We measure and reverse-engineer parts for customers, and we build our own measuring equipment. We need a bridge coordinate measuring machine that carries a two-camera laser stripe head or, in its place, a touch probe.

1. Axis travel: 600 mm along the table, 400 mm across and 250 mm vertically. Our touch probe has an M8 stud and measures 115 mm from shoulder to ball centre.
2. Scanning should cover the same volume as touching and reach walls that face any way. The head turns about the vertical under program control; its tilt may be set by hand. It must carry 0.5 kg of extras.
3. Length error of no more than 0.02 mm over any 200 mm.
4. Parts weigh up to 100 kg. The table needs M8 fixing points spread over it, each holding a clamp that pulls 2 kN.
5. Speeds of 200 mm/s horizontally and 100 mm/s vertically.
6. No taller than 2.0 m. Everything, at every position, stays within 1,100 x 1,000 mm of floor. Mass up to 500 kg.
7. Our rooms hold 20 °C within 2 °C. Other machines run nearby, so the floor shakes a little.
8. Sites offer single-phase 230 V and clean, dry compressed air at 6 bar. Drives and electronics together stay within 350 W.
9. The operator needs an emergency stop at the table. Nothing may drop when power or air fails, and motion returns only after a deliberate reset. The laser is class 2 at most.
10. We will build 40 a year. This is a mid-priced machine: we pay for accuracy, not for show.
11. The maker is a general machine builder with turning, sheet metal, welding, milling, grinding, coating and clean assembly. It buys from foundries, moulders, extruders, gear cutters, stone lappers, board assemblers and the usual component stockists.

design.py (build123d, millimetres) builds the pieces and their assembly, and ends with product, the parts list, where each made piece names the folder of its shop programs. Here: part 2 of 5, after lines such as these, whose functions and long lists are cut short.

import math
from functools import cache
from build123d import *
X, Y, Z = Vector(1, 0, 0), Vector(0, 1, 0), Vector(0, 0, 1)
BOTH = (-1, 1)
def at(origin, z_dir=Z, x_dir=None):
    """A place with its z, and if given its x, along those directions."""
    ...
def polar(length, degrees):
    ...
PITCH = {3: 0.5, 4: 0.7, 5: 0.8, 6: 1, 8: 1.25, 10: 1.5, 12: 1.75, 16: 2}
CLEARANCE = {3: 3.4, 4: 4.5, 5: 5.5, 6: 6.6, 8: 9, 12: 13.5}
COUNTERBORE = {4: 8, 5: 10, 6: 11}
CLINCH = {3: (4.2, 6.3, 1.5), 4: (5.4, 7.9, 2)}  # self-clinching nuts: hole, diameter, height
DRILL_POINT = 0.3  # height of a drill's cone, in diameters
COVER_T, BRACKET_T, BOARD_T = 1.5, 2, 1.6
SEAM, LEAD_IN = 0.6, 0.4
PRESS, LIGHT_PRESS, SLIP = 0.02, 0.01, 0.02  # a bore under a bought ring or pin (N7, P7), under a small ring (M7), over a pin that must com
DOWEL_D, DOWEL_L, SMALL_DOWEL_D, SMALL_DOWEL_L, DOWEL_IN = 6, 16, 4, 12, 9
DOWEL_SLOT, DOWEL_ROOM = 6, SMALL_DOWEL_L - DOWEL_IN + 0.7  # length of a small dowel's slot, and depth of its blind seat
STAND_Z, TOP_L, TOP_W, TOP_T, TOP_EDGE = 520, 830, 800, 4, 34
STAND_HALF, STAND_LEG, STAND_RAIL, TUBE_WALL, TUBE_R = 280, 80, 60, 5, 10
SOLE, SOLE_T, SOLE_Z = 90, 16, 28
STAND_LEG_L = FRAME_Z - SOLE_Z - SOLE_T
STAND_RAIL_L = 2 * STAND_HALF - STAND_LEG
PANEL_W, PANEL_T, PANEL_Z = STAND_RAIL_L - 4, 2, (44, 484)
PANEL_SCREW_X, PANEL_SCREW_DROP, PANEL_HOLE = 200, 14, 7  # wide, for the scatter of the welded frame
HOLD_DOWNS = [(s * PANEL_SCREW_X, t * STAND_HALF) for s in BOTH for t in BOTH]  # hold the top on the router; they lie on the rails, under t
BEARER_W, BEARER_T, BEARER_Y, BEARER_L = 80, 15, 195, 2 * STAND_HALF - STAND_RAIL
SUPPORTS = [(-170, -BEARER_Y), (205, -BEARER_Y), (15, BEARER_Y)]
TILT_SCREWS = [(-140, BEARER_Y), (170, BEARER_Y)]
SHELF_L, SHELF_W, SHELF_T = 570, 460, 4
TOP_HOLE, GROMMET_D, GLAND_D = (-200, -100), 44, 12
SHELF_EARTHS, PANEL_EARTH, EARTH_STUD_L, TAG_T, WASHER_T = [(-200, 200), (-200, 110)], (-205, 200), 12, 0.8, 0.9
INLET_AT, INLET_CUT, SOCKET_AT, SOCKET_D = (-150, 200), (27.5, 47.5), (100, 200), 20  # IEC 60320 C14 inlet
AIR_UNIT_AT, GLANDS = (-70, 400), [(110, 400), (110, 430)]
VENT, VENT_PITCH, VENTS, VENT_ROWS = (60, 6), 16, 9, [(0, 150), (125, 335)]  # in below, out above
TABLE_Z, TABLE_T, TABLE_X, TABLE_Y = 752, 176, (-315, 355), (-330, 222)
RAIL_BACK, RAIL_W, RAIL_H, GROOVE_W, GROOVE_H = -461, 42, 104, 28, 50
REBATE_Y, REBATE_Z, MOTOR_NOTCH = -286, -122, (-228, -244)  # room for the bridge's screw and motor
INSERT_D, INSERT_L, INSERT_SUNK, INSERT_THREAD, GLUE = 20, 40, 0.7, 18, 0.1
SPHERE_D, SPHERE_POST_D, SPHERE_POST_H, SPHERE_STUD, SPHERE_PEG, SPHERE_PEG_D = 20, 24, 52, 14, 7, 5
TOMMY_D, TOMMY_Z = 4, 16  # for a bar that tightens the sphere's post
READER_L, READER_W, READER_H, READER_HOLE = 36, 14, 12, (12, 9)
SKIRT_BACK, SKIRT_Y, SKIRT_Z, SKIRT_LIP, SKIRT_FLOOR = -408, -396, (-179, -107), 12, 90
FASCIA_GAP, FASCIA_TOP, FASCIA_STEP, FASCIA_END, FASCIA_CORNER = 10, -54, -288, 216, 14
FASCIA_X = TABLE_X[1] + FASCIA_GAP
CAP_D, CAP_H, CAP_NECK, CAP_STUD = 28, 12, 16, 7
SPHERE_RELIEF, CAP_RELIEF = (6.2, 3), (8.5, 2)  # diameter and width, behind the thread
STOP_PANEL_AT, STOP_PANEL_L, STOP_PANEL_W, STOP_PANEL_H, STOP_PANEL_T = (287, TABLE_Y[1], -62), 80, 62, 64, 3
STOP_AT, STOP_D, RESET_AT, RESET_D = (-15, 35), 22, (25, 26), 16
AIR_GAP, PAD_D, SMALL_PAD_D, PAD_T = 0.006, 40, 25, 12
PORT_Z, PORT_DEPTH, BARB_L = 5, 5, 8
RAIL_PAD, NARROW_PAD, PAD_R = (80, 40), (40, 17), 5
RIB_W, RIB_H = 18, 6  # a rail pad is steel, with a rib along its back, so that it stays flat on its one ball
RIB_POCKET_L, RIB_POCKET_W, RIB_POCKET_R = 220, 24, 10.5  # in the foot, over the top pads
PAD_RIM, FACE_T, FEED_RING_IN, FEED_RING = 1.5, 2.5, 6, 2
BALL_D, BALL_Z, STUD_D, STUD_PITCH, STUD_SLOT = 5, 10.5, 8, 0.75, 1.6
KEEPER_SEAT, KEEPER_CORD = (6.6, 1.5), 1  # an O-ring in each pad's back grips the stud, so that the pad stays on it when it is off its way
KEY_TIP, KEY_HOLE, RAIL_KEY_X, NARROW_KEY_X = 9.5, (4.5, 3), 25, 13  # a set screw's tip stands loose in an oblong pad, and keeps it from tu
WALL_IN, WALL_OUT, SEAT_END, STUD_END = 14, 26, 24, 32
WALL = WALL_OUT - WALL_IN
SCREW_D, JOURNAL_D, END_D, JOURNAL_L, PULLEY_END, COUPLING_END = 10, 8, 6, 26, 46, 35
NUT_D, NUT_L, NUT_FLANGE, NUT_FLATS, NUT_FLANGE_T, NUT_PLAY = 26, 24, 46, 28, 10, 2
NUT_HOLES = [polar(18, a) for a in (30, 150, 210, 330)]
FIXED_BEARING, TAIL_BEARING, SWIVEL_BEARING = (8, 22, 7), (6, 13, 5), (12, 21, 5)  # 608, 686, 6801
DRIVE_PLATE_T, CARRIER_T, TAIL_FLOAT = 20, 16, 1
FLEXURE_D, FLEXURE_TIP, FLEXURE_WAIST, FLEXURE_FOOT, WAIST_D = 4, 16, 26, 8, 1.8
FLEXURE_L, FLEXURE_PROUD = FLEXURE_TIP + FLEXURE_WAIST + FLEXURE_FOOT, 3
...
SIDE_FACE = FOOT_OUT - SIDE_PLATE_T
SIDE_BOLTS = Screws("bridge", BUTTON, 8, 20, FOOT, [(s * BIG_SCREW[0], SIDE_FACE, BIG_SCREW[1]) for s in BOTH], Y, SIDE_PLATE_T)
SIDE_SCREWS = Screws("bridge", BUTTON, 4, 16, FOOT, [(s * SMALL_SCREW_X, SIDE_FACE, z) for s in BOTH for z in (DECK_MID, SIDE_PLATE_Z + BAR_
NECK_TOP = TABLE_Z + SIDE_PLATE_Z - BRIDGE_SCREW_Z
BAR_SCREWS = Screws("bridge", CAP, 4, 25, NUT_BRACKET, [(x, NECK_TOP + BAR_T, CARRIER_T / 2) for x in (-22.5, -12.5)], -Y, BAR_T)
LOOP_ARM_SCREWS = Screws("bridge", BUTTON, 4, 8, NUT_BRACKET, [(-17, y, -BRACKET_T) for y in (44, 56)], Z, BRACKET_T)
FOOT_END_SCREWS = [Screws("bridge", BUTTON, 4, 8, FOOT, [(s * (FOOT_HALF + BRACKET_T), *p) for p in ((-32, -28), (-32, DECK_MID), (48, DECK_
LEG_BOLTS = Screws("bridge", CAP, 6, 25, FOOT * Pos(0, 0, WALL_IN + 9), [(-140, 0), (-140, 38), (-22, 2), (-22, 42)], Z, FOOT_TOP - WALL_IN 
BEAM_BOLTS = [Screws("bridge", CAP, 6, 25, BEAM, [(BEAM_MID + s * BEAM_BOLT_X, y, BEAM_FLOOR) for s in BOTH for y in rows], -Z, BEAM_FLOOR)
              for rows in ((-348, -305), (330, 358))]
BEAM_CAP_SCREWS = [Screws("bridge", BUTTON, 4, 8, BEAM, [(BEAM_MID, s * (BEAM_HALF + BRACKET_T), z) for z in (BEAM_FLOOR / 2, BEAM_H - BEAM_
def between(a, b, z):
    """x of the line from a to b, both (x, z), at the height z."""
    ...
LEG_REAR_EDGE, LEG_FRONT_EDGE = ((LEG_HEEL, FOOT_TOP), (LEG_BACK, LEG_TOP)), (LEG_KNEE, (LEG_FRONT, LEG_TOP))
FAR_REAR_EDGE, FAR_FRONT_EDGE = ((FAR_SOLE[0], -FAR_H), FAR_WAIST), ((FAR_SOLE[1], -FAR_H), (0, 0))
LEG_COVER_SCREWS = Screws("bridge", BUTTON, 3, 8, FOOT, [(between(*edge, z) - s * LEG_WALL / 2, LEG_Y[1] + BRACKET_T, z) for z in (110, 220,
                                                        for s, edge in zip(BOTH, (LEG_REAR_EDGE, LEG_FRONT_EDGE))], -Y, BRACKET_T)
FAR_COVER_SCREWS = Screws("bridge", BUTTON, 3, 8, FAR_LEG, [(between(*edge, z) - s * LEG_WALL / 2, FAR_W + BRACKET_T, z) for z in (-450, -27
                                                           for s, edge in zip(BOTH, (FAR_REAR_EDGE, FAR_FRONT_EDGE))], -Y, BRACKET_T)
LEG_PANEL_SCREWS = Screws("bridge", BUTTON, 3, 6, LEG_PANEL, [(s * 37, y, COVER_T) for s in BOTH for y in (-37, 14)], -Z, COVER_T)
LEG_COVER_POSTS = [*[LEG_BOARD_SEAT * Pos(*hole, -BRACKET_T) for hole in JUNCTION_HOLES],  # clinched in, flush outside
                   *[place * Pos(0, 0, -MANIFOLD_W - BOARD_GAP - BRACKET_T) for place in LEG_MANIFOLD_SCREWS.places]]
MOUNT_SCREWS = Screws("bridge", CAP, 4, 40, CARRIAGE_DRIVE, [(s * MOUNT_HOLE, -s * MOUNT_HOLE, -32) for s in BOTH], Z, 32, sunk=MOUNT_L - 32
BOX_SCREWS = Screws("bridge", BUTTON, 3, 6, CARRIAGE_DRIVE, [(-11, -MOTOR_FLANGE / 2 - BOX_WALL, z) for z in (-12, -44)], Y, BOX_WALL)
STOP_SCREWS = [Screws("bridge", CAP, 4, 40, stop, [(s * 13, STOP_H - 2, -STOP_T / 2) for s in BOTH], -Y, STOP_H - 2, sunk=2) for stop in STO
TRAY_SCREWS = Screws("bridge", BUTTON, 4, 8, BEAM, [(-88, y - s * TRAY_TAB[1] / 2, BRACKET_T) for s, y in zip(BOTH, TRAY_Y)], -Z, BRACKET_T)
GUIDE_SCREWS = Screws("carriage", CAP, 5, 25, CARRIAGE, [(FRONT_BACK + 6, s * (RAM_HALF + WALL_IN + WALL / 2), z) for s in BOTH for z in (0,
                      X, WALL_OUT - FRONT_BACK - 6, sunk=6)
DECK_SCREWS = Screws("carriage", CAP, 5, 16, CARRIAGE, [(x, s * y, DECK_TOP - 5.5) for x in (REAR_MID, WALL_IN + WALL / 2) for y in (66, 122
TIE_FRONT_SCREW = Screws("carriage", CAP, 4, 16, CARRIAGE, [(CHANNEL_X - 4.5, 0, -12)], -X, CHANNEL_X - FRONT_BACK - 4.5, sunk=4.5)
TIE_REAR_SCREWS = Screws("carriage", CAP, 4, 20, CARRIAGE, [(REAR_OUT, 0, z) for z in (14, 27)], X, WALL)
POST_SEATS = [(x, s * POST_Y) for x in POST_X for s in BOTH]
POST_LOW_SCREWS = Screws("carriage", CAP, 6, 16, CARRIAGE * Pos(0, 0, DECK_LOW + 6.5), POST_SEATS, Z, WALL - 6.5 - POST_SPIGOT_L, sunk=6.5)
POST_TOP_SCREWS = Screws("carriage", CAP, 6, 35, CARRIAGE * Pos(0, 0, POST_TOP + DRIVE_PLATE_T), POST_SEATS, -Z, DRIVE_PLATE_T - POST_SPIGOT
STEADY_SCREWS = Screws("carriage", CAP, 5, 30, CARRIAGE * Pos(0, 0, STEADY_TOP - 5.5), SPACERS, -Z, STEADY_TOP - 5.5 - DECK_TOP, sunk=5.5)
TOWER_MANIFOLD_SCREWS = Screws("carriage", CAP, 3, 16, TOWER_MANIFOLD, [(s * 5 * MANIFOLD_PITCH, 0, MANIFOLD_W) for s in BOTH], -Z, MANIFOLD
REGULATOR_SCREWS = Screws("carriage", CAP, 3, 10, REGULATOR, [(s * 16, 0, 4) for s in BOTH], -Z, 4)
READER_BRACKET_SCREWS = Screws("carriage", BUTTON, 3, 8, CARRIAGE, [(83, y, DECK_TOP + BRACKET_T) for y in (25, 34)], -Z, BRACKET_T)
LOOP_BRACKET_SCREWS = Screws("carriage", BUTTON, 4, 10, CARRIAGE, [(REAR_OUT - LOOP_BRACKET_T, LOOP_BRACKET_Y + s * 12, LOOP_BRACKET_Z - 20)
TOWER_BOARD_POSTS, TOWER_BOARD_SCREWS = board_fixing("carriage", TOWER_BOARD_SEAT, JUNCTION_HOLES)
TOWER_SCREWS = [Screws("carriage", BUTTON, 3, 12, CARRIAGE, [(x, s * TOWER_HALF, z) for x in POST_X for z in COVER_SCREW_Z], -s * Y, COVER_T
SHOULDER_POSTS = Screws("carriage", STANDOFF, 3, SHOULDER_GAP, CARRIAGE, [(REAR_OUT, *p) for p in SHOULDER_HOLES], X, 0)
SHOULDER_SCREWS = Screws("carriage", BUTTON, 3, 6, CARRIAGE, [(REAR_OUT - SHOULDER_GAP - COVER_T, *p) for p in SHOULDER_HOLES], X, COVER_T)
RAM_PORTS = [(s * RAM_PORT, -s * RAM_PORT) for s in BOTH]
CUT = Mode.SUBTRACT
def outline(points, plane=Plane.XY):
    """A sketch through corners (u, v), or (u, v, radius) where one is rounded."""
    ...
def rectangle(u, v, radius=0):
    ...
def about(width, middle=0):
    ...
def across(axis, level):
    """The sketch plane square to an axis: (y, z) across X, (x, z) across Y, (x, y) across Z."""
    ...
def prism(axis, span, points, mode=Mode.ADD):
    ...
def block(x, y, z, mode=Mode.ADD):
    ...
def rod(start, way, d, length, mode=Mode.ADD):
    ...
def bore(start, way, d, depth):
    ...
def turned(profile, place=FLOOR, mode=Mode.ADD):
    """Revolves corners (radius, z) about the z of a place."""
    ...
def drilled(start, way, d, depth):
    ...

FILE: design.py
def tapped(start, way, size, depth):
    """A blind thread, drilled three pitches deeper."""
    core, end = size - PITCH[size], depth + 3 * PITCH[size]
    turned([(0, 0), (size / 2, 0), (size / 2, depth), (core / 2, depth), (core / 2, end), (0, end + DRILL_POINT * core)], at(start, way), CUT)


def seat(start, way, d, depth):
    """A bored seat with a lead-in."""
    turned([(0, 0), (d / 2 + LEAD_IN, 0), (d / 2, LEAD_IN), (d / 2, depth), (0, depth)], at(start, way), CUT)


def seen(datum, place):
    """Origin and z of a place, in the coordinates of the piece that lies at datum."""
    plane = Plane(datum.inverse() * place)
    return plane.origin, plane.z_dir


def clearance_holes(datum, *patterns):
    for screws in patterns:
        for point, out in (seen(datum, place) for place in screws.places):
            bore(point, -out, CLEARANCE[screws.size], screws.grip)
            if screws.sunk:
                bore(point, out, COUNTERBORE[screws.size], screws.sunk)


def tapped_holes(datum, *patterns, through=0):
    """The threads that screws go into: blind, or through a wall of that thickness."""
    for screws in patterns:
        for point, out in (seen(datum, place) for place in screws.places):
            if through:
                bore(point - screws.grip * out, -out, screws.size, through)
            else:
                tapped(point - screws.grip * out, -out, screws.size, math.ceil(screws.reach - screws.grip + 1.5 * PITCH[screws.size]))


def clinch_holes(datum, *patterns):
    for screws in patterns:
        for point, out in (seen(datum, place) for place in screws.nut_places):
            bore(point, -out, CLINCH[screws.size][0], screws.sheet[1])


def end_stop_holes(datum, number, thickness):
    """Threads for the buffer (M4) and the limit switch (M8 x 1) at one end of a slide."""
    (point, out), (centre, _) = seen(datum, SWITCHES[number]), seen(datum, BUFFERS[number])
    bore(point, -out, 8, thickness)
    if thickness > SWITCH_THREAD:
        bore(point - SWITCH_THREAD * out, -out, CLEARANCE[8], thickness - SWITCH_THREAD)
        tapped(centre, -out, 4, 12)
    else:
        bore(centre, -out, 4, thickness)


def dowel_slots(datum, piece):
    """The slots of a piece, each as a plane on the joint's face, with x along the pair of pins and z out of the piece."""
    pairs = [[seen(datum, place) for place in places] for (_, located), places in SMALL_DOWELS.items() if located == piece and piece in SLOTTED]
    return [Plane(second, x_dir=second - first, z_dir=way) for (first, _), (second, way) in pairs]


def dowel_holes(datum, piece, depth=None):
    """Tight holes where the piece grips a small dowel; slip holes and slots where it is located by one, the holes blind if a depth is given."""
    for (grips, located), places in SMALL_DOWELS.items():
        for k, (point, way) in enumerate(seen(datum, place) for place in places):
            if piece == grips:
                drilled(point, way, SMALL_DOWEL_D - PRESS, DOWEL_IN + 1)
            elif piece == located and (k == 0 or piece not in SLOTTED):
                drilled(point, -way, SMALL_DOWEL_D + SLIP, depth or WALL + 2)
    for plane in dowel_slots(datum, piece):
        with BuildSketch(plane) as slot:
            SlotOverall(DOWEL_SLOT, SMALL_DOWEL_D + SLIP)
        extrude(slot.sketch, -DOWEL_ROOM, mode=CUT)


def fixed_bearing_seats(point, out, second=seat):
    """Two 608 seats, back to back on a web."""
    _, d, width = FIXED_BEARING
    bore(point, -out, d - 4, DRIVE_PLATE_T)
    seat(point, -out, d - PRESS, width)
    second(point - DRIVE_PLATE_T * out, out, d - PRESS, width)


def tail_bearing_seat(point, way, thickness):
    bore(point, way, 10, thickness)
    seat(point, way, TAIL_BEARING[1] - LIGHT_PRESS, TAIL_BEARING[2])


def ball_nut_seat(datum, number):
    """A wide bore round the nut, and the threads of its four flexures."""
    face = NUTS[number] * Pos(0, 0, NUT_GAP)
    seat(*seen(datum, face), NUT_D + NUT_PLAY, CARRIER_T)
    for hole in NUT_HOLES:
        bore(*seen(datum, face * Pos(hole)), FLEXURE_D, CARRIER_T)


def flange(a, b, outward, up, reach, t=COVER_T, angle=90, radius=None):
    """Bends a sheet toward up, at the edge a to b of its inner face. reach: the length of the flat beyond the bend,
    or the flange's other corners in order from b, each (x, y, z) or (x, y, z, radius)."""
    a, b = Vector(a), Vector(b)
    hinge = Axis(a + (radius or t) * up, outward.cross(up))
    revolve(Face(Wire.make_polygon([a, b, b - t * up, a - t * up])), hinge, angle)
    (cos, sin), r = polar(1, angle), radius or t
    leg = Plane(a + r * (sin * outward + (1 - cos) * up), x_dir=cos * outward + sin * up, z_dir=cos * up - sin * outward)
    width = (b - a).dot(leg.y_dir)
    if isinstance(reach, list):
        corners = [(*tuple(leg.to_local_coords(Vector(p[:3])))[:2], *p[3:]) for p in reach]
    else:
        corners = [(reach, width), (reach, 0)]
    extrude(outline([(0, 0), (0, width), *corners], leg), t, dir=-leg.z_dir)


def drafted(points, rim, depth, draft, radius, open_ends=False):
    """A cast form that narrows from the parting at y = rim toward -y, its far edges rounded; open ends stay square, to be milled."""
    with BuildPart() as form:
        extrude(outline(points, across(Y, rim)), depth, taper=draft)
        edges = form.faces().sort_by(Axis.Y)[0].edges()
        fillet(edges.sort_by(Axis.Z)[1:-1] if open_ends else edges, radius)
    return form.part


# ---- Stand
def square_tube(axis, span, width):
    prism(axis, span, rectangle(about(width), about(width), TUBE_R))
    prism(axis, span, rectangle(about(width - 2 * TUBE_WALL), about(width - 2 * TUBE_WALL), TUBE_R - TUBE_WALL), CUT)


def make_stand_leg():
    with BuildPart() as leg:
        square_tube(Z, (0, STAND_LEG_L), STAND_LEG)
    return leg.part


def make_stand_rail():
    with BuildPart() as rail:
        square_tube(X, about(STAND_RAIL_L), STAND_RAIL)
        tapped_holes(STAND_RAILS[0], PANEL_SCREWS[0], through=TUBE_WALL)
    return rail.part


def make_sole_plate():
    with BuildPart() as plate:
        prism(Z, (0, SOLE_T), rectangle(about(SOLE), about(SOLE), 12))
        bore((0, 0, 0), Z, 16, SOLE_T)  # M16 for the levelling foot
    return plate.part


def make_bearer():
    with BuildPart() as bearer:
        block(about(BEARER_L), about(BEARER_W), (-BEARER_T, 0))
        with Locations([(x, 0) for x, _ in SUPPORTS]):
            Hole(CLEARANCE[12] / 2)
        with Locations([(x, 0) for x, _ in TILT_SCREWS]):
            Hole(12 / 2)
    return bearer.part


def make_stand_top():
    x, y = TOP_L / 2 - 2 * TOP_T, TOP_W / 2 - 2 * TOP_T
    with BuildPart() as top:
        block((-x, x), (-y, y), (0, TOP_T))
        with GridLocations(2 * x, 2 * y, 2, 2):
            Box(TOP_T, TOP_T, 2 * TOP_T, mode=CUT)  # corner reliefs
        for s in BOTH:
            for edge, along, half, past in ((s * x * X, Y, y, 2 * TOP_T), (s * y * Y, X, x, TOP_T - 0.5)):  # the corners close by a lap
                root, end, knee, low = half - TOP_T / 2, half + past, -2 * TOP_T, TOP_T - TOP_EDGE
                skirt = [tuple(edge + u * along + z * Z) for u, z in ((root, knee + 2), (end, knee), (end, low), (-end, low), (-end, knee), (-root, knee + 2))]
                flange(edge - root * along, edge + root * along, edge.normalized(), -Z, skirt, TOP_T)
        for point in SUPPORTS + TILT_SCREWS:
            bore(point, Z, CLEARANCE[12], TOP_T)
        bore(TOP_HOLE, Z, GROMMET_D, TOP_T)
        for point in HOLD_DOWNS:
            bore(point, Z, PANEL_HOLE, TOP_T)
    return top.part


def make_shelf():
    with BuildPart() as shelf:
        prism(Z, (-SHELF_T, 0), rectangle(about(SHELF_L), about(SHELF_W), 5))
        tapped_holes(SHELF, SUPPLY_SCREWS, CONTROLLER_SCREWS, INTERLOCK_POSTS, EARTH_SCREWS, through=SHELF_T)
    return shelf.part


def panel_blank():
    prism(Z, (-PANEL_T, 0), rectangle(about(PANEL_W), PANEL_Z, 3))
    for place in PANEL_SCREWS[0].places:
        bore(seen(PANELS[0], place)[0], -Z, PANEL_HOLE, PANEL_T)
    bore(PANEL_EARTH, -Z, 4, PANEL_T)


def make_stand_panel():
    with BuildPart() as panel:
        panel_blank()
    return panel.part


def make_rear_panel():
    with BuildPart() as panel:
        panel_blank()
        with BuildSketch():
            with Locations(INLET_AT):
                RectangleRounded(*INLET_CUT, 1)
            with Locations(SOCKET_AT):
                Circle(SOCKET_D / 2 + 0.15)
            with Locations(GLANDS):
                Circle(GLAND_D / 2 + 0.15)
            with Locations(VENT_ROWS), GridLocations(VENT_PITCH, 0, VENTS, 1):
                SlotOverall(*VENT, rotation=90)
        extrude(amount=-PANEL_T, mode=CUT)
        clinch_holes(REAR_PANEL, INLET_SCREWS, AIR_UNIT_SCREWS)
    return panel.part


# ---- Table
def make_table_insert():
    r = INSERT_D / 2
    with BuildPart() as insert:
        turned([(0, 0), (r - 0.5, 0), (r, -0.5), (r, 1 - INSERT_L), (r - 1, -INSERT_L), (0, -INSERT_L)])
        tapped((0, 0, 0), -Z, 8, INSERT_THREAD)
    return insert.part


def threaded_stud(d, length, root, relief):
    """Corners of a stud below z = 0, from its tip to its shoulder."""
    return [(0, -length), (root / 2, -length), (d / 2, (d - root) / 2 - length), (d / 2, -relief), (root / 2, -relief), (root / 2, 0)]


def make_sphere_post():
    r, top = SPHERE_POST_D / 2, SPHERE_POST_H + SPHERE_PEG
    with BuildPart() as post:
        turned([*threaded_stud(8, SPHERE_STUD, *SPHERE_RELIEF), (r, 0), (r, 5), (8, 9), (8, 24), (4, 30), (4, SPHERE_POST_H),
                (SPHERE_PEG_D / 2, SPHERE_POST_H), (SPHERE_PEG_D / 2, top), (0, top)])
        bore((-r, 0, TOMMY_Z), X, TOMMY_D, 2 * r)
    return post.part


def make_stop_panel():
    t, (left, right) = STOP_PANEL_T, about(STOP_PANEL_L)
    with BuildPart() as panel:
        block((left, right), (2 * t, STOP_PANEL_W - 2 * t), (-t, 0))
        flange((left, 2 * t, -t), (right, 2 * t, -t), -Y, -Z, STOP_PANEL_H - 2 * t, t)
        flange((left, STOP_PANEL_W - 2 * t, -t), (right, STOP_PANEL_W - 2 * t, -t), Y, -Z, 14, t)
        for point, d in ((STOP_AT, STOP_D), (RESET_AT, RESET_D)):
            bore(point, -Z, d + 0.3, t)  # IEC 60947-5-1 holes of 22.3 and 16.3
        clearance_holes(STOP_PANEL, STOP_PANEL_SCREWS)
    return panel.part


def make_side_cover():
    y, (low, high) = SKIRT_Y + COVER_T, (SKIRT_Z[0] + 2 * COVER_T, SKIRT_Z[1] - 2 * COVER_T)
    back, front = SKIRT_BACK + SEAM, FASCIA_X - SEAM
    with BuildPart() as cover:
        block((back, front), (SKIRT_Y, y), (low, high))
        flange((back, y, high), (front, y, high), Z, Y, SKIRT_LIP - 2 * COVER_T)
        flange((back, y, low), (front, y, low), -Z, Y, SKIRT_FLOOR - 2 * COVER_T)
        clearance_holes(TABLE, SKIRT_SCREWS, HOOD_TAB_SCREW)
        clinch_holes(TABLE, CLAMP_SCREWS[0])
    return cover.part


def make_fascia():
    top, left, right = FASCIA_TOP - 2 * COVER_T, FASCIA_STEP + FASCIA_CORNER, FASCIA_END - FASCIA_CORNER
    with BuildPart() as fascia:
        prism(X, (FASCIA_X, FASCIA_X + COVER_T), [
            (SKIRT_Y, SKIRT_Z[0]), (FASCIA_END, SKIRT_Z[0], 3), (FASCIA_END, top - FASCIA_CORNER), (right, top), (left, top),
            (FASCIA_STEP, top - FASCIA_CORNER), (FASCIA_STEP, SKIRT_Z[1], 6), (SKIRT_Y, SKIRT_Z[1])])
        flange((FASCIA_X, left, top), (FASCIA_X, right, top), Z, -X, FASCIA_GAP - COVER_T - 0.5)
        clearance_holes(TABLE, FASCIA_SCREWS)
        bore((FASCIA_X, BRIDGE_SCREW_Y, BRIDGE_SCREW_Z - TABLE_Z), X, CAP_NECK + 2, COVER_T)
    return fascia.part

def make_drive_hood():
    x, top, back = BRIDGE_PLATE_X[1], BRIDGE_PLATE_Y[1] - 1, SKIRT_BACK - BRIDGE_DRIVE.position.X + COVER_T
    low, tab, apron = TABLE_Z + SKIRT_Z[0] - BRIDGE_SCREW_Z, SKIRT_INSIDE + 2 * COVER_T, BRIDGE_PLATE_X[0] + 1
    with BuildPart() as hood:
        prism(X, (x, x + COVER_T), [(low, -1), (low, back), (top - 2, back), (top - 2, back + 2), (top, back + 2), (top, -1)])
        flange((x, top, back + 2), (x, top, -1), Y, -X, x - COVER_T - apron)
        flange((apron, top + COVER_T, back + 2), (apron, top + COVER_T, -DRIVE_PLATE_T - 1), -X, -Y, top - low - 14)  # shuts the belt off from the cables' slot
        flange((x, low, back), (x, top - 2, back), -Z, -X, x - COVER_T - tab)
        flange((tab, low + 7, back - COVER_T), (tab, top - 7, back - COVER_T), -X, Z, 16)
        clinch_holes(BRIDGE_DRIVE, HOOD_TAB_SCREW)
        clearance_holes(BRIDGE_DRIVE, HOOD_SCREWS)
    return hood.part


def make_bearing_cap():
    neck, r = FASCIA_GAP + COVER_T + SEAM, CAP_D / 2
    with BuildPart() as cap:
        turned([*threaded_stud(10, CAP_STUD, *CAP_RELIEF), (CAP_NECK / 2, 0), (CAP_NECK / 2, neck), (r, neck), (r, neck + CAP_H, 4), (0, neck + CAP_H)])
    return cap.part


# ---- Bridge drive
def make_bridge_drive_plate():
    (x0, x1), (y0, y1), (arm0, arm1) = BRIDGE_PLATE_X, BRIDGE_PLATE_Y, BRIDGE_ARM_Y
    with BuildPart() as plate:
        prism(Z, (-DRIVE_PLATE_T, 0), [(x0, y0), (x1, y0), (x1, y1, 3), (x0, y1), (x0, arm1, 7), (SKIRT_INSIDE, arm1), (SKIRT_INSIDE, arm0), (x0, arm0, 7)])
        fixed_bearing_seats(Vector(), Z)
        prism(Z, (-MOTOR_SUNK, 0), rectangle(about(MOTOR_FLANGE + 3, BELT_CENTRES), (y0 - 10, MOTOR_FLANGE / 2 + 1), 7), CUT)
        bore((BELT_CENTRES, 0, 0), -Z, MOTOR_PILOT + 2, DRIVE_PLATE_T)  # the motor shifts to tighten the belt
        tapped_holes(BRIDGE_DRIVE, MOTOR_SCREWS[0], through=DRIVE_PLATE_T)
        end_stop_holes(BRIDGE_DRIVE, 0, DRIVE_PLATE_T)
        clearance_holes(BRIDGE_DRIVE, BRIDGE_PLATE_SCREWS)
        tapped_holes(BRIDGE_DRIVE, SKIRT_SCREWS, HOOD_SCREWS)
    return plate.part


def make_drive_spacer():
    with BuildPart() as spacer:
        prism(Z, (0, DRIVE_SPACER_T), rectangle((96, BRIDGE_PLATE_X[1]), (-12, BRIDGE_PLATE_Y[1] - 2), 3))
        clearance_holes(BRIDGE_DRIVE, BRIDGE_PLATE_SCREWS)
    return spacer.part


def make_end_block():
    wall = REBATE_Y - BRIDGE_SCREW_Y
    with BuildPart() as end:
        prism(Y, (BRIDGE_PLATE_Y[0] + 1, END_BLOCK_TOP), [(SKIRT_INSIDE, 0), (wall - END_FOOT_T, 0), (wall - END_FOOT_T, -END_FOOT_L),
                                                         (wall, -END_FOOT_L), (wall, END_BLOCK_T), (SKIRT_INSIDE, END_BLOCK_T)])
        prism(Z, (-END_STEP, 0), [(BRIDGE_PLATE_X[0], END_STEP_Y), (wall - END_FOOT_T, END_STEP_Y, 10.5), (wall - END_FOOT_T, 0), (wall, 0),
                                  (wall, END_BLOCK_TOP), (BRIDGE_PLATE_X[0], END_BLOCK_TOP)])
        tail_bearing_seat((0, 0, 0), Z, END_BLOCK_T)  # M10 x 1 behind the bearing, for the cap
        end_stop_holes(END_BLOCK, 1, END_STEP + END_BLOCK_T)
        clearance_holes(END_BLOCK, END_BLOCK_SCREWS)
        tapped_holes(END_BLOCK, SKIRT_SCREWS)
    return end.part


def make_nut_bracket():
    (x0, x1), (y0, y1) = CARRIER_X, CARRIER_Y
    with BuildPart() as bracket:
        prism(Z, (0, CARRIER_T), [(x0, y0, 18), (x1, y0, 6), (x1, y1, 3), (NECK_X, y1, 7), (NECK_X, NECK_TOP), (x0, NECK_TOP)])
        ball_nut_seat(NUT_BRACKET, 0)
        bore(BRIDGE_SWITCH, Z, SWITCH_BORE, CARRIER_T)
        tapped_holes(NUT_BRACKET, BAR_SCREWS)
        tapped_holes(NUT_BRACKET, LOOP_ARM_SCREWS, through=CARRIER_T)
    return bracket.part


def make_drive_bar():
    span = (SIDE_PLATE_Z, SIDE_PLATE_Z + BAR_T)
    with BuildPart() as bar:
        block((-BAR_HALF, BAR_HALF), (FOOT_OUT, BAR_IN), span)
        prism(Z, span, rectangle(about(34, RISER[0]), (FOOT_OUT + 4, RISER[1] + 2), 7), CUT)
        clearance_holes(FOOT, BAR_SCREWS)
        tapped_holes(FOOT, SIDE_SCREWS)
        tapped_holes(FOOT, READER_SCREWS[0], through=BAR_T)
        dowel_holes(FOOT, "Drive bar")
    return bar.part


def make_loop_arm():
    t, (left, right) = BRACKET_T, about(CLAMP_L + 2, LOWER_LANE - BRIDGE_SCREW_Y)
    root, bend, top = right - 7, LOOP_ARM_Y + t, LOOP_ARM_Y + 31
    with BuildPart() as arm:
        prism(Z, (-t, 0), [(root, bend), (NECK_X, bend), (NECK_X, top, 2), (root, top, 2)])
        flange((root, bend, -t), (NECK_X, bend, -t), -Y, -Z,
               [(NECK_X, 0, -8), (right, 0, -9.5, 1), (right, 0, -LOOP_ARM_L, 2), (left, 0, -LOOP_ARM_L, 2), (left, 0, -10), (root, 0, -6)], t)
        clearance_holes(NUT_BRACKET, LOOP_ARM_SCREWS)
        clinch_holes(NUT_BRACKET, CLAMP_SCREWS[1])
    return arm.part


def make_flexure():
    r, waist, edge, (low, high) = FLEXURE_D / 2, WAIST_D / 2, 0.5, (FLEXURE_TIP, FLEXURE_TIP + FLEXURE_WAIST)
    with BuildPart() as flexure:
        turned([(0, 0), (r - edge, 0), (r, edge), (r, low), (waist, low, 0.2), (waist, high, 0.2), (r, high), (r, FLEXURE_L - edge), (r - edge, FLEXURE_L), (0, FLEXURE_L)])
    return flexure.part


def make_cable_clamp():
    with BuildPart() as clamp:
        block(about(CLAMP_L), about(CLAMP_W), (0, CLAMP_H))
        block(about(CLAMP_GAP[0]), about(CLAMP_W), (0, CLAMP_GAP[1]), CUT)
        clearance_holes(CLAMPS[0], CLAMP_SCREWS[0])
    return clamp.part


# ---- Air bearings
def ball_socket(back=PAD_T):
    socket, cone_tip = BALL_D + 0.1, BALL_Z - BALL_D / 2 / math.sin(math.radians(59))
    drilled((0, 0, back), -Z, socket, PAD_T - cone_tip - DRILL_POINT * socket)
    bore((0, 0, back), -Z, *KEEPER_SEAT)


def air_pad(d):
    r = d / 2
    with BuildPart() as pad:
        turned([(0, 0), (r - 0.3, 0), (r, 0.3), (r, PAD_T - 2), (r - 2, PAD_T), (0, PAD_T)])
        ball_socket()
        bore((-r, 0, PORT_Z), X, 3 - PITCH[3], d)
        for s in BOTH:
            bore((s * r, 0, PORT_Z), -s * X, 3, PORT_DEPTH)
        bore((0, 0, 0), Z, d - 2 * PAD_RIM, FACE_T)
        turned(rectangle(about(FEED_RING, r - FEED_RING_IN), (FACE_T, FACE_T + FEED_RING)), mode=CUT)  # opens into the cross bore
    return pad.part


def make_air_pad():
    return air_pad(PAD_D)


def make_small_pad():
    return air_pad(SMALL_PAD_D)


def feed_grooves(length, width):
    """Ends of the grooves under an oblong face: one from port to port, and ribs across it on a wide pad."""
    x, y = length / 2 - FEED_RING_IN - 2, width / 2 - FEED_RING_IN - 2
    return [((-x, 0), (x, 0))] + [((k * length / 3.2, -y), (k * length / 3.2, y)) for k in (-1, 0, 1) if y > FEED_RING]


def oblong_pad(length, width, key_x, rib=0, grooves=True):
    with BuildPart() as pad:
        prism(Z, (0, PAD_T), rectangle(about(length), about(width), PAD_R))
        prism(Z, (0, FACE_T), rectangle(about(length - 2 * PAD_RIM), about(width - 2 * PAD_RIM), PAD_R - PAD_RIM), CUT)
        if rib:
            block(about(length), about(RIB_W), (PAD_T, PAD_T + rib))
        ball_socket(PAD_T + rib)
        for s in BOTH:
            drilled((s * key_x, 0, PAD_T + rib), -Z, *KEY_HOLE)
            drilled((s * length / 2, 0, PORT_Z), -s * X, 3 - PITCH[3], 2 * PORT_DEPTH)
            bore((s * length / 2, 0, PORT_Z), -s * X, 3, PORT_DEPTH)
        for a, b in feed_grooves(length, width) * grooves:
            with BuildSketch(Plane.XY.offset(FACE_T)):
                SlotCenterPoint((Vector(a) + Vector(b)) / 2, b, FEED_RING)
            extrude(amount=FEED_RING, mode=CUT)
    return pad.part


def make_rail_pad():
    return oblong_pad(*RAIL_PAD, RAIL_KEY_X, RIB_H)


def make_narrow_pad():
    return oblong_pad(*NARROW_PAD, NARROW_KEY_X)


def ball_stud(end):
    ball, r, edge = BALL_D / 2, STUD_D / 2, 0.6
    with BuildPart() as stud:
        with BuildSketch(Plane.XZ):
            with BuildLine():
                CenterArc((0, BALL_Z), ball, 270, 90)
                Polyline((ball, BALL_Z), (ball, WALL_IN), (r - edge, WALL_IN), (r, WALL_IN + edge), (r, end - edge), (r - edge, end), (0, end), (0, BALL_Z - ball))
            make_face()
        revolve(axis=Axis.Z)
        block(about(STUD_D + 2), about(STUD_SLOT), (end - STUD_SLOT, end), CUT)
    return stud.part


def make_short_stud():
    return ball_stud(SEAT_END)


def make_long_stud():
    return ball_stud(STUD_END)


def stud_holes(datum, piece, thickness=WALL):
    """Threads for the studs of the pads that the piece carries, and for their keys."""
    for n in PAD_CARRIERS[piece]:
        point, out = seen(datum, PADS[n - 1] * RAISED[n])
        bore(point + WALL_IN * out, out, STUD_D, thickness)
        if n in PAD_KEYS:
            key = PAD_KEYS[n]
            bore(seen(datum, key.places[0])[0] + (WALL_IN - AIR_GAP - KEY_TIP - key.length) * out, out, key.size, thickness)


# ---- Bridge
FOOT_FEEDS = [(FEED_X, y) for y in (RAIL_W / 2, RAIL_W + PORT_Z, -PORT_Z)]


def foot_blank():
    with BuildPart() as foot:
        block((-FOOT_HALF, FOOT_HALF), (FOOT_OUT, FOOT_IN), (CHEEK_Z, FOOT_TOP))
        block((-FOOT_HALF, FOOT_HALF), (-WALL_IN - RIB_H, CHEEK_Y), (CHEEK_Z, WALL_IN), CUT)
        prism(Z, (WALL_IN, WALL_IN + RIB_H), rectangle(about(RIB_POCKET_L), about(RIB_POCKET_W, RAIL_W / 2), RIB_POCKET_R), CUT)
        block((-LUG_X, LUG_X), (FOOT_OUT, 0), (CHEEK_Z, WALL_IN), CUT)
        stud_holes(FOOT, "Foot", 28)
        for s in BOTH:
            bore((s * FOOT_PAD_X, FOOT_OUT, FOOT_PAD_Z), Y, 22, -WALL_OUT - RIB_H - FOOT_OUT)  # room for the lock nut's socket
            bore((s * (FOOT_PAD_X + RAIL_KEY_X), FOOT_OUT, FOOT_PAD_Z), Y, CLEARANCE[6], -WALL_OUT - RIB_H - FOOT_OUT)
        bore((*RISER, WALL_IN), Z, RISER_D, FOOT_TOP)
        for point in FOOT_FEEDS:
            bore((*point, WALL_IN), Z, FEED_D, FOOT_TOP)
        drilled(seen(FOOT, DOWELS[0])[0], -Z, DOWEL_D - PRESS, DOWEL_L / 2 + 2)
        dowel_holes(FOOT, "Foot")
        clearance_holes(FOOT, LEG_BOLTS)
        tapped_holes(FOOT, SIDE_BOLTS, SIDE_SCREWS, *FOOT_END_SCREWS)
    return foot.part


def make_foot():
    flank, out = seen(FOOT, PADS[DOVETAIL_PADS[0] - 1])
    with BuildPart() as foot:
        add(foot_blank())
        split(bisect_by=Plane(flank + DOVETAIL_FLAT * out, z_dir=out), keep=Keep.BOTTOM)  # the cheek's lower edge, down in the granite's groove
    return foot.part


def make_foot_side_plate():
    with BuildPart() as plate:
        prism(Y, (SIDE_FACE, FOOT_OUT), rectangle((-FOOT_HALF, FOOT_HALF), (SIDE_PLATE_Z, FOOT_TOP), 2))
        clearance_holes(FOOT, SIDE_BOLTS, SIDE_SCREWS)
        dowel_holes(FOOT, "Foot side plate", DOWEL_ROOM)
    return plate.part


def make_foot_end_cover():
    gap = 2
    with BuildPart() as cover:
        prism(X, (0, BRACKET_T), [(SIDE_FACE, SIDE_PLATE_Z, 2), (BAR_IN, SIDE_PLATE_Z, 2), (BAR_IN, gap, 1), (RAIL_W + gap, gap, 1),
                                  (RAIL_W + gap, CHEEK_Z, 2), (FOOT_IN, CHEEK_Z, 2), (FOOT_IN, FOOT_TOP, 2), (SIDE_FACE, FOOT_TOP, 2)])
        clearance_holes(FOOT_ENDS[1], FOOT_END_SCREWS[1])
    return cover.part


def leg_window(rear, front, low, high, inset, radius):
    """Corners of the field between a leg's rear and front edges."""
    return [(between(*edge, z) + side * inset, z, radius) for edge, side, z in ((rear, 1, low), (front, -1, low), (front, -1, high), (rear, 1, high))]


def main_leg_forms():
    """The casting's outside, with stock on sole and crown, and its hollow: a box section against the beam's yaw, with two hand holes toward the table."""
    low, high, width = FOOT_TOP - CAST_STOCK, LEG_TOP + CAST_STOCK, LEG_Y[1] - LEG_Y[0]
    floor, inner_wall = LEG_Y[0] + LEG_FLOOR, LEG_Y[1] - LEG_WALL
    skin = [(between(*LEG_REAR_EDGE, low), low), (LEG_TOE[0], low), (*LEG_TOE, 7), (*LEG_KNEE, KNEE_R),
            (between(*LEG_FRONT_EDGE, high), high), (between(*LEG_REAR_EDGE, high), high)]
    with BuildPart() as room:
        add(drafted(leg_window(LEG_REAR_EDGE, LEG_FRONT_EDGE, FOOT_TOP + LEG_SOLE, LEG_TOP - LEG_CROWN, LEG_WALL, 7), inner_wall, inner_wall - floor, POCKET_DRAFT, LEG_EDGE_R))
        fillet(room.faces().sort_by(Axis.Y)[-1].edges(), LEG_EDGE_R)
        for (x, z), (w, h) in LEG_HAND_HOLES:
            extrude(outline(rectangle(about(w, x), about(h, z), HAND_HOLE_R), across(Y, inner_wall)), -LEG_WALL, taper=PRINT_DRAFT)
        rib = [(floor - 1, 4.5, 0), (floor + LEG_RIB_H, 3, CAST_R)]
        prism(X, (LEG_HEEL, 0), [(y, LEG_RIB_Z + s * half, r) for s in BOTH for y, half, r in rib[::-s]], CUT)
        fillet(room.edges(Select.NEW), CAST_R)
        turned([(0, -1), (28, -1), (26, LEG_BOSS, 4), (0, LEG_BOSS)], FOOT.inverse() * CARRIAGE_DRIVE, CUT)  # boss behind the motor mount
        fillet(room.edges(Select.NEW), CAST_R)
    return drafted(skin, LEG_Y[1], width, DRAFT, LEG_EDGE_R, open_ends=True), room.part


def make_main_leg():
    skin, room = main_leg_forms()
    with BuildPart() as leg:
        add(skin)
        add(room, mode=CUT)
        block((-FOOT_HALF, FOOT_HALF), about(200), (FOOT_TOP, LEG_TOP), Mode.INTERSECT)
        bore((*RISER, FOOT_TOP), Z, RISER_D, LEG_SOLE + 4)
        for point in FOOT_FEEDS:
            bore((*point, FOOT_TOP), Z, FEED_D, LEG_SOLE + 8)
        bore((-FOOT_PAD_X, RAIL_W / 2, FOOT_TOP), Z, DRIVER_HOLE, LEG_SOLE + 4)  # a driver reaches stud 1 here
        tapped_holes(FOOT, LEG_BOLTS, through=LEG_SOLE + 4)
        tapped_holes(FOOT, BEAM_BOLTS[0], TRAY_SCREWS, through=LEG_CROWN + 3)
        for dowel, way, fit in zip(DOWELS, (Z, -Z), (SLIP, -PRESS)):
            bore(seen(FOOT, dowel)[0], way, DOWEL_D + fit, LEG_SOLE + 4)
        bore((LEG_FRONT + BEAM_MID, BEAM_AIR_Y[0] - TABLE_Y[0], LEG_TOP), -Z, FEED_D, LEG_CROWN + 3)
        bore(*seen(FOOT, CARRIAGE_DRIVE), SCREW_D + 3, LEG_Y[1] - LEG_Y[0])
        for place, d in [(knob, KNOB_D + 7) for knob in KNOBS] + [(lamp, LAMP_D + 5) for lamp in LAMPS] + LEG_BUSHES:
            point, out = seen(FOOT, place)
            bore(point, -out, d, LEG_WALL + 5)
        tapped_holes(FOOT, LEG_PANEL_SCREWS, through=LEG_WALL + 2)
        tapped_holes(FOOT, MOUNT_SCREWS, LEG_COVER_SCREWS, STOP_SCREWS[0])
    return leg.part


def make_leg_cover():
    x, z = LEG_FRONT + CARRIAGE_SCREW[0], LEG_TOP + CARRIAGE_SCREW[1]
    with BuildPart() as cover:
        span = (LEG_Y[1], LEG_Y[1] + BRACKET_T)
        prism(Y, span, leg_window(LEG_REAR_EDGE, LEG_FRONT_EDGE, FOOT_TOP + 2, LEG_TOP - 2, 0, 3))
        prism(Y, span, rectangle(about(SCREW_D + 4, x), (z - SCREW_D / 2 - 2, LEG_TOP + 10), 6), CUT)
        clearance_holes(FOOT, LEG_COVER_SCREWS)
        for post in LEG_COVER_POSTS:
            bore(*seen(FOOT, post), CLINCH[3][0], BRACKET_T)
    return cover.part


def make_switch_panel():
    with BuildPart() as panel:
        with BuildSketch():
            RectangleRounded(*SWITCH_PANEL, 3)
            for y, d in ((KNOB_Y, KNOB_D + 0.2), (LAMP_Y, LAMP_D + 0.2)):
                with Locations((0, y)), GridLocations(KNOB_PITCH, 0, 3, 1):
                    Circle(d / 2, mode=CUT)
        extrude(amount=COVER_T)
        clearance_holes(LEG_PANEL, LEG_PANEL_SCREWS)
    return panel.part


def far_leg_forms():
    """The casting's outside, with stock on sole and crown, and its hollow, which opens away from the table."""
    low = -FAR_H - CAST_STOCK
    skin = [(between(*FAR_REAR_EDGE, low), low), (between(*FAR_FRONT_EDGE, low), low), (between(*FAR_FRONT_EDGE, CAST_STOCK), CAST_STOCK),
            (FAR_EAR[0], CAST_STOCK), (*FAR_EAR, 15), (*FAR_WAIST, 25)]
    room = leg_window(FAR_REAR_EDGE, FAR_FRONT_EDGE, WALL - FAR_H, -LEG_CROWN, LEG_WALL, 6)
    return drafted(skin, FAR_W, FAR_W, DRAFT, LEG_EDGE_R, open_ends=True), drafted(room, FAR_W, FAR_W - LEG_FLOOR, POCKET_DRAFT, 3)


def make_far_leg():
    skin, room = far_leg_forms()
    with BuildPart() as leg:
        add(skin)
        add(room, mode=CUT)
        block(about(300), about(200), (-FAR_H, 0), Mode.INTERSECT)
        tapped_holes(FAR_LEG, BEAM_BOLTS[1], through=LEG_CROWN + 3)
        tapped_holes(FAR_LEG, TRAY_SCREWS, STOP_SCREWS[1], FAR_COVER_SCREWS)
        stud_holes(FAR_LEG, "Far leg", WALL + 3)
        drilled(seen(FAR_LEG, DOWELS[2])[0], -Z, DOWEL_D - PRESS, DOWEL_L / 2 + 1)
        bore((BEAM_MID, BEAM_AIR_Y[1] - FAR_Y, 0), -Z, FEED_D, LEG_CROWN + 3)
        bore((FAR_FEED_X, FAR_PAD[1], -FAR_H), Z, FEED_D, WALL + 3)
        tail_bearing_seat(*seen(FAR_LEG, TAILS[1]), TAIL_BEARING[2] + 3)
    return leg.part


def make_far_leg_cover():
    with BuildPart() as cover:
        prism(Y, (FAR_W, FAR_W + BRACKET_T), leg_window(FAR_REAR_EDGE, FAR_FRONT_EDGE, -FAR_H - PAD_T + 2, -2, 0, 3))
        clearance_holes(FAR_LEG, FAR_COVER_SCREWS)
    return cover.part


BEAM_CELLS = [rectangle((BEAM_WALL - BEAM_T, -BEAM_WALL), z, 3) for z in ((BEAM_FLOOR, (BEAM_H - BEAM_WEB) / 2), ((BEAM_H + BEAM_WEB) / 2, BEAM_H - BEAM_ROOF))]


def make_beam():
    span = (-BEAM_HALF, BEAM_HALF)
    with BuildPart() as beam:
        block((-BEAM_T, 0), span, (0, BEAM_H))
        for cell in BEAM_CELLS:
            prism(Y, span, cell, CUT)
        clearance_holes(BEAM, *BEAM_BOLTS)
        for place in BEAM_BOLTS[0].places + BEAM_BOLTS[1].places:
            bore(*seen(BEAM, place), COUNTERBORE[6], BEAM_H)  # the bolt and its driver pass down here, beyond the pads' track
        for y in BEAM_AIR_Y:
            bore((BEAM_MID, y, 0), Z, FEED_D, BEAM_FLOOR)
        for dowel in DOWELS[1:]:
            bore(*seen(BEAM, dowel), DOWEL_D + SLIP, BEAM_FLOOR)
        bore(seen(BEAM, DOWELS[2])[0] + BEAM_FLOOR * Z, Z, COUNTERBORE[4], BEAM_H)  # the far leg is pinned from above
        tapped_holes(BEAM, *BEAM_CAP_SCREWS)
    return beam.part


def make_beam_cap():
    with BuildPart() as cap:
        prism(Y, (0, BRACKET_T), rectangle((-BEAM_T, 0), (SEAM, BEAM_H), 1))
        clearance_holes(BEAM_CAPS[1], BEAM_CAP_SCREWS[1])
    return cap.part


def make_stop_block():
    with BuildPart() as stop:
        block((-STOP_HALF, STOP_HALF), (0, STOP_H), (-STOP_T, 0))
        end_stop_holes(STOPS[0], 2, STOP_T)
        clearance_holes(STOPS[0], STOP_SCREWS[0])
    return stop.part


def make_motor_mount():
    with BuildPart() as mount:
        block(about(MOTOR_FLANGE), about(MOTOR_FLANGE), (-MOUNT_L, 0))
        fixed_bearing_seats(Vector(), Z, second=bore)  # the motor's bore leads the second bearing in
        seat((0, 0, -MOUNT_L), Z, MOUNT_BORE, MOUNT_L - DRIVE_PLATE_T)
        for grub in COUPLING_GRUBS:
            bore(*seen(CARRIAGE_DRIVE, grub.places[0]), 8, MOTOR_FLANGE)  # for the key
        clearance_holes(CARRIAGE_DRIVE, MOUNT_SCREWS)
        tapped_holes(CARRIAGE_DRIVE, MOTOR_SCREWS[1], BOX_SCREWS)
    return mount.part


def make_motor_box():
    with BuildPart() as box:
        with BuildSketch():
            RectangleRounded(BOX_W, BOX_H, BOX_R)
            offset(amount=-BOX_WALL, mode=CUT)
        extrude(amount=BOX_L)
        clearance_holes(MOTOR_BOX, BOX_SCREWS)
    return box.part


def make_motor_box_end():
    with BuildPart() as end:
        with BuildSketch():
            RectangleRounded(BOX_W, BOX_H, BOX_R)
        extrude(amount=-BOX_WALL)
    return end.part


def make_cable_tray():
    back, front, (y0, y1), (tab, width) = TRAY_X[0] + 2 * BRACKET_T, TRAY_X[1], TRAY_Y, TRAY_TAB
    with BuildPart() as tray:
        prism(Z, (0, BRACKET_T), [(back, y0), (tab, y0, 3), (tab, y0 + width, 3), (front, y0 + width, 3), (front, y1 - width, 3), (tab, y1 - width, 3), (tab, y1, 3), (back, y1)])
        flange((back, y0, BRACKET_T), (back, y1, BRACKET_T), -X, Z, TRAY_H - 2 * BRACKET_T, BRACKET_T)
        clearance_holes(BEAM, TRAY_SCREWS)
        clinch_holes(BEAM, CLAMP_SCREWS[2])
    return tray.part

# ---- Carriage
def make_front_plate():
    height = (FRONT_LOW, DECK_LOW)
    with BuildPart() as plate:
        block((WALL_IN, WALL_OUT), (-CARRIAGE_HALF, CARRIAGE_HALF), height)
        block((FRONT_BACK, WALL_IN), (-REBATE_FROM, REBATE_FROM), height)
        block((CHANNEL_X, WALL_OUT), (-CHANNEL_HALF, CHANNEL_HALF), height, CUT)
        stud_holes(CARRIAGE, "Front plate")
        dowel_holes(CARRIAGE, "Front plate", WALL_OUT - FRONT_BACK)
        clearance_holes(CARRIAGE, GUIDE_SCREWS, TIE_FRONT_SCREW)
        tapped_holes(CARRIAGE, DECK_SCREWS, READER_SCREWS[1])
    return plate.part


def make_rear_plate():
    y, z = REAR_HALF - SWITCH_NOTCH, STOP_SWITCH_Z + SWITCH_BORE / 2  # the limit switches pass under its ends
    half = [(y, REAR_LOW), (y, z, 6.5), (REAR_HALF, z), (REAR_HALF, DECK_LOW)]
    with BuildPart() as plate:
        prism(X, (REAR_OUT, REAR_IN), half + [(-y, *rest) for y, *rest in half[::-1]])
        stud_holes(CARRIAGE, "Rear plate")
        dowel_holes(CARRIAGE, "Rear plate")
        clearance_holes(CARRIAGE, TIE_REAR_SCREWS)
        tapped_holes(CARRIAGE, DECK_SCREWS)
        tapped_holes(CARRIAGE, SHOULDER_POSTS, LOOP_BRACKET_SCREWS, through=WALL)
    return plate.part


def make_top_plate():
    half = [(REAR_OUT, CARRIAGE_HALF), (WALL_OUT, CARRIAGE_HALF), (WALL_OUT, TOWER_PLATE_HALF - 11, 7), (POST_X[1] - 22, TOWER_PLATE_HALF - 11, 7),
            (POST_X[1] - 10, TOWER_PLATE_HALF, 4), (TOWER_PLATE_X[1], TOWER_PLATE_HALF, 6)]
    with BuildPart() as plate:
        prism(Z, (DECK_LOW, DECK_TOP), half + [(x, -y, *r) for x, y, *r in half[::-1]])
        prism(Z, (DECK_LOW, DECK_TOP), rectangle(about(RAM_W + 20, RAM_X), about(RAM_W + 20), 7), CUT)  # the ram and its four air tubes
        stud_holes(CARRIAGE, "Top plate")
        dowel_holes(CARRIAGE, "Top plate", DOWEL_ROOM)
        for point in POST_SEATS:
            seat((*point, DECK_TOP), -Z, POST_SPIGOT_D + SLIP, POST_SPIGOT_L + 0.5)
        for s in BOTH:
            bore((PORT_Z, s * (BEAM_PAD_Y - 2), DECK_LOW), Z, 12, WALL)
            bore((BEAM_MID, s * MANIFOLD_PITCH, DECK_LOW), Z, 12, WALL)
        clearance_holes(CARRIAGE, DECK_SCREWS, POST_LOW_SCREWS)
        tapped_holes(CARRIAGE, STEADY_SCREWS, TOWER_MANIFOLD_SCREWS, READER_BRACKET_SCREWS, through=WALL)
    return plate.part


def make_tie():
    (x, z), top, lug, (rear, front) = CARRIAGE_SCREW, -5, (-BEAM_T - 3, 34), about(SMALL_PAD_D + 5, BEAM_MID)
    with BuildPart() as tie:
        prism(Y, about(CARRIER_T), [(FRONT_BACK, top), (front, top), (front, -WALL_IN, 4.5), (rear, -WALL_IN, 4.5), (rear, top),
                                    (lug[0], top, 4.5), lug, (REAR_IN, lug[1]), (REAR_IN, top, 4.5), (x - 25, top, 8),
                                    (x - 25, z - 17, 8), (x + 25, z - 17, 8), (x + 38, -WALL_OUT, 10), (FRONT_BACK, -WALL_OUT, 6)])
        stud_holes(CARRIAGE, "Tie")
        ball_nut_seat(CARRIAGE, 1)
        tapped_holes(CARRIAGE, TIE_FRONT_SCREW)
        tapped_holes(CARRIAGE, TIE_REAR_SCREWS, through=WALL)
    return tie.part


def guide_section():
    inner, outer = RAM_HALF + WALL_IN, RAM_HALF + WALL_OUT
    half = [(RAM_X + outer, outer, 5), (WALL_OUT, outer), (WALL_OUT, inner), (RAM_X + inner, inner, 3)]
    return half + [(x, -y, *r) for x, y, *r in half[::-1]]


def make_ram_guide():
    with BuildPart() as guide:
        prism(Z, (FRONT_LOW, DECK_LOW - 2), guide_section())
        stud_holes(CARRIAGE, "Ram guide")
        dowel_holes(CARRIAGE, "Ram guide")
        tapped_holes(CARRIAGE, GUIDE_SCREWS)
        bore(*seen(CARRIAGE, TIE_FRONT_SCREW.places[0]), 10, TOWER_FRONT)  # for the tie's screw and its driver
    return guide.part


def make_tower_post():
    length, r = POST_TOP - DECK_TOP, POST_D / 2
    with BuildPart() as post:
        rod((0, 0, 0), Z, POST_D, length)
        rod((0, 0, -POST_SPIGOT_L), Z, POST_SPIGOT_D - SLIP, length + 2 * POST_SPIGOT_L)
        tapped_holes(POSTS[0], POST_LOW_SCREWS, POST_TOP_SCREWS)
        tapped_holes(POSTS[0], TOWER_BOARD_POSTS, through=POST_D)
        for z in COVER_SCREW_Z:
            bore((0, -r, z - DECK_TOP), Y, 3, POST_D)
    return post.part


def make_ram_drive_plate():
    (x, y), span, edge = RAM_SCREW, (POST_TOP, POST_TOP + DRIVE_PLATE_T), TOWER_PLATE_HALF
    with BuildPart() as plate:
        prism(Z, span, rectangle(TOWER_PLATE_X, (-edge, edge), 6))
        fixed_bearing_seats(Vector(x, y, POST_TOP), -Z)
        prism(Z, (POST_TOP, POST_TOP + MOTOR_SUNK), rectangle(about(MOTOR_FLANGE + 2, x), (y + BELT_CENTRES - MOTOR_FLANGE / 2 - 1.5, edge + 10), 7), CUT)
        bore((x, y + BELT_CENTRES, POST_TOP), Z, MOTOR_PILOT + 2, DRIVE_PLATE_T)  # the motor shifts to tighten the belt
        for s in BOTH:
            prism(Z, span, rectangle(about(14, RAM_X + s * RAM_DUCT), (s * 7, s * (edge + 10)), 6.5), CUT)  # the cable arches rise in here
        bore((RAM_X, 0, POST_TOP), Z, FEED_D, DRIVE_PLATE_T)  # the balance rod finds its line in here before its nuts are locked
        bore((REGULATOR_X, 0, POST_TOP), Z, FEED_D, DRIVE_PLATE_T)
        for u, v in RAM_PORTS:
            bore((RAM_X + u, v, POST_TOP), Z, DRIVER_HOLE, DRIVE_PLATE_T)  # the ram cap's screws and their driver pass down here
        end_stop_holes(CARRIAGE, 5, DRIVE_PLATE_T)
        tapped_holes(CARRIAGE, MOTOR_SCREWS[2], through=DRIVE_PLATE_T)
        tapped_holes(CARRIAGE, REGULATOR_SCREWS)
        clearance_holes(CARRIAGE, POST_TOP_SCREWS)
        for point in POST_SEATS:
            seat((*point, POST_TOP), Z, POST_SPIGOT_D + SLIP, POST_SPIGOT_L + 0.5)
    return plate.part


def make_steady_plate():
    with BuildPart() as plate:
        prism(Z, (STEADY_TOP - WALL, STEADY_TOP), rectangle(ARM_X, ARM_Y, 5))
        prism(Z, (STEADY_TOP, STEADY_TOP + STEADY_STEP), [(STEADY_STEP_X, ARM_Y[0]), (ARM_X[1], ARM_Y[0], 5), (ARM_X[1], ARM_Y[1], 5), (STEADY_STEP_X, ARM_Y[1])])
        tail_bearing_seat((*RAM_SCREW, STEADY_TOP), -Z, WALL)
        end_stop_holes(CARRIAGE, 4, WALL + STEADY_STEP)
        clearance_holes(CARRIAGE, STEADY_SCREWS)
    return plate.part


def make_reader_bracket():
    t, x, (y0, y1) = BRACKET_T, seen(CARRIAGE, READERS[2])[0].X, (RAM_HALF, RAM_HALF + 19)
    with BuildPart() as bracket:
        block((x + 2 * t, TOWER_PLATE_X[1] - 1), (y0, y1), (DECK_TOP, DECK_TOP + t))
        flange((x + 2 * t, y0, DECK_TOP + t), (x + 2 * t, y1, DECK_TOP + t), -X, Z, READER_L + 6, t)
        clearance_holes(CARRIAGE, READER_BRACKET_SCREWS)
        clinch_holes(CARRIAGE, READER_SCREWS[2])
    return bracket.part


def make_loop_bracket():
    t, (y0, y1) = LOOP_BRACKET_T, about(LOOP_BRACKET_W, LOOP_BRACKET_Y)
    x, z = REAR_OUT - t, LOOP_BRACKET_Z - 2 * t
    with BuildPart() as bracket:
        block((x, REAR_OUT), (y0, y1), (z - 24, z))
        flange((x, y0, z), (x, y1, z), Z, -X, x - UPPER_LANE + CLAMP_L / 2, t)
        clearance_holes(CARRIAGE, LOOP_BRACKET_SCREWS)
        tapped_holes(CARRIAGE, CLAMP_SCREWS[3], through=t)
    return bracket.part


# ---- Covers of the carriage
def make_left_shoulder():
    t, gap = COVER_T, 3
    y, inner = t - SHOULDER_HALF, -TOWER_HALF - SEAM
    rear, front = REAR_OUT - SHOULDER_GAP + t, WALL_OUT - t
    rise = (SHOULDER_Z[1] - SHOULDER_Z[0]) / (SHOULDER_HALF - TOWER_HALF)
    top = SHOULDER_Z[0] - 2 * t
    side = top - t

    def roof(at_y):
        return top + t + (at_y - y - t) * rise

    with BuildPart() as cover:
        prism(Y, (y - t, y), [(rear, SHOULDER_REAR_LOW), (-BEAM_T - gap, SHOULDER_REAR_LOW, 2), (-BEAM_T - gap, BEAM_H + gap, 2), (gap, BEAM_H + gap, 2),
                              (gap, -2), (gap + 2, SHOULDER_LOW), (front, SHOULDER_LOW), (front, side), (front - t, side), (front - t, top),
                              (rear + t, top), (rear + t, side), (rear, side)])
        for x, way, low in ((front, X, SHOULDER_LOW), (rear, -X, SHOULDER_REAR_LOW)):
            flange((x, y, low), (x, y, side), way, Y, [(x, y + 4, roof(y + 4) - SEAM), (x, inner, roof(inner) - SEAM), (x, inner, low)])
        flange((rear + t, y, top), (front - t, y, top), Z, Y,
               [(x, v, roof(v)) for x, v in ((front + 2 * t, y + 5), (front + 2 * t, inner), (rear - 2 * t, inner), (rear - 2 * t, y + 5))],
               angle=90 - math.degrees(math.atan(rise)))
        bore((WALL_OUT, -BEAM_PAD_Y, FRONT_PAD_Z[0]), X, 14, t)  # a driver reaches the pad's stud here
        clearance_holes(CARRIAGE, SHOULDER_SCREWS)
    return cover.part


def make_right_shoulder():
    with BuildPart() as cover:
        add(make_left_shoulder())
        mirror(about=Plane.XZ, mode=Mode.REPLACE)
    return cover.part


def make_tower_front():
    x, half, top = TOWER_FRONT - COVER_T, TOWER_HALF - TOWER_R, TOWER_TOP - COVER_T - SEAM
    with BuildPart() as cover:
        block((x, TOWER_FRONT), (-half, half), (TOWER_LOW, top))
        for s in BOTH:
            flange((x, s * half, TOWER_LOW), (x, s * half, top), s * Y, -X, TOWER_FRONT - TOWER_R - TOWER_SEAM, radius=TOWER_R - COVER_T)
        clearance_holes(CARRIAGE, *TOWER_SCREWS)
    return cover.part


HOOD_LOW = SHOULDER_Z[1] - 3
HOOD_LEAN = math.degrees(math.atan2(TOWER_BACK[1] - TOWER_BACK[0], TOWER_TOP - COVER_T - HOOD_LOW))


def make_tower_back():
    t, half = COVER_T, TOWER_HALF
    x, z = TOWER_BACK[1] + t + t * math.tan(math.radians(45 - HOOD_LEAN / 2)), TOWER_TOP - t
    with BuildPart() as cover:
        prism(Z, (z, TOWER_TOP), [(x, -half), (TOWER_FRONT, -half, TOWER_R), (TOWER_FRONT, half, TOWER_R), (x, half)])
        flange((x, -half, z), (x, half, z), -X, -Z, [(TOWER_BACK[0] + t, s * half, HOOD_LOW) for s in (1, -1)], angle=90 - HOOD_LEAN)
        vents = (between((TOWER_BACK[0], HOOD_LOW), (TOWER_BACK[1], TOWER_TOP), HOOD_VENT_Z), 0, HOOD_VENT_Z)
        with BuildSketch(Plane(vents, Y, Vector(1, 0, -math.tan(math.radians(HOOD_LEAN))))):
            with GridLocations(VENT_PITCH, 0, HOOD_VENTS, 1):
                SlotOverall(*VENT, rotation=90)  # the ram motor's heat leaves here
        extrude(amount=4 * t, both=True, mode=CUT)
    return cover.part


def make_tower_side():
    seam, top = TOWER_SEAM - SEAM, TOWER_TOP - COVER_T
    with BuildPart() as side:
        prism(Y, (0, COVER_T), [(TOWER_BACK[0] + COVER_T, HOOD_LOW), (seam, HOOD_LOW), (seam, top), (TOWER_BACK[1] + COVER_T, top, COVER_T)])
        clearance_holes(TOWER_SIDES[0], TOWER_SCREWS[0])
    return side.part
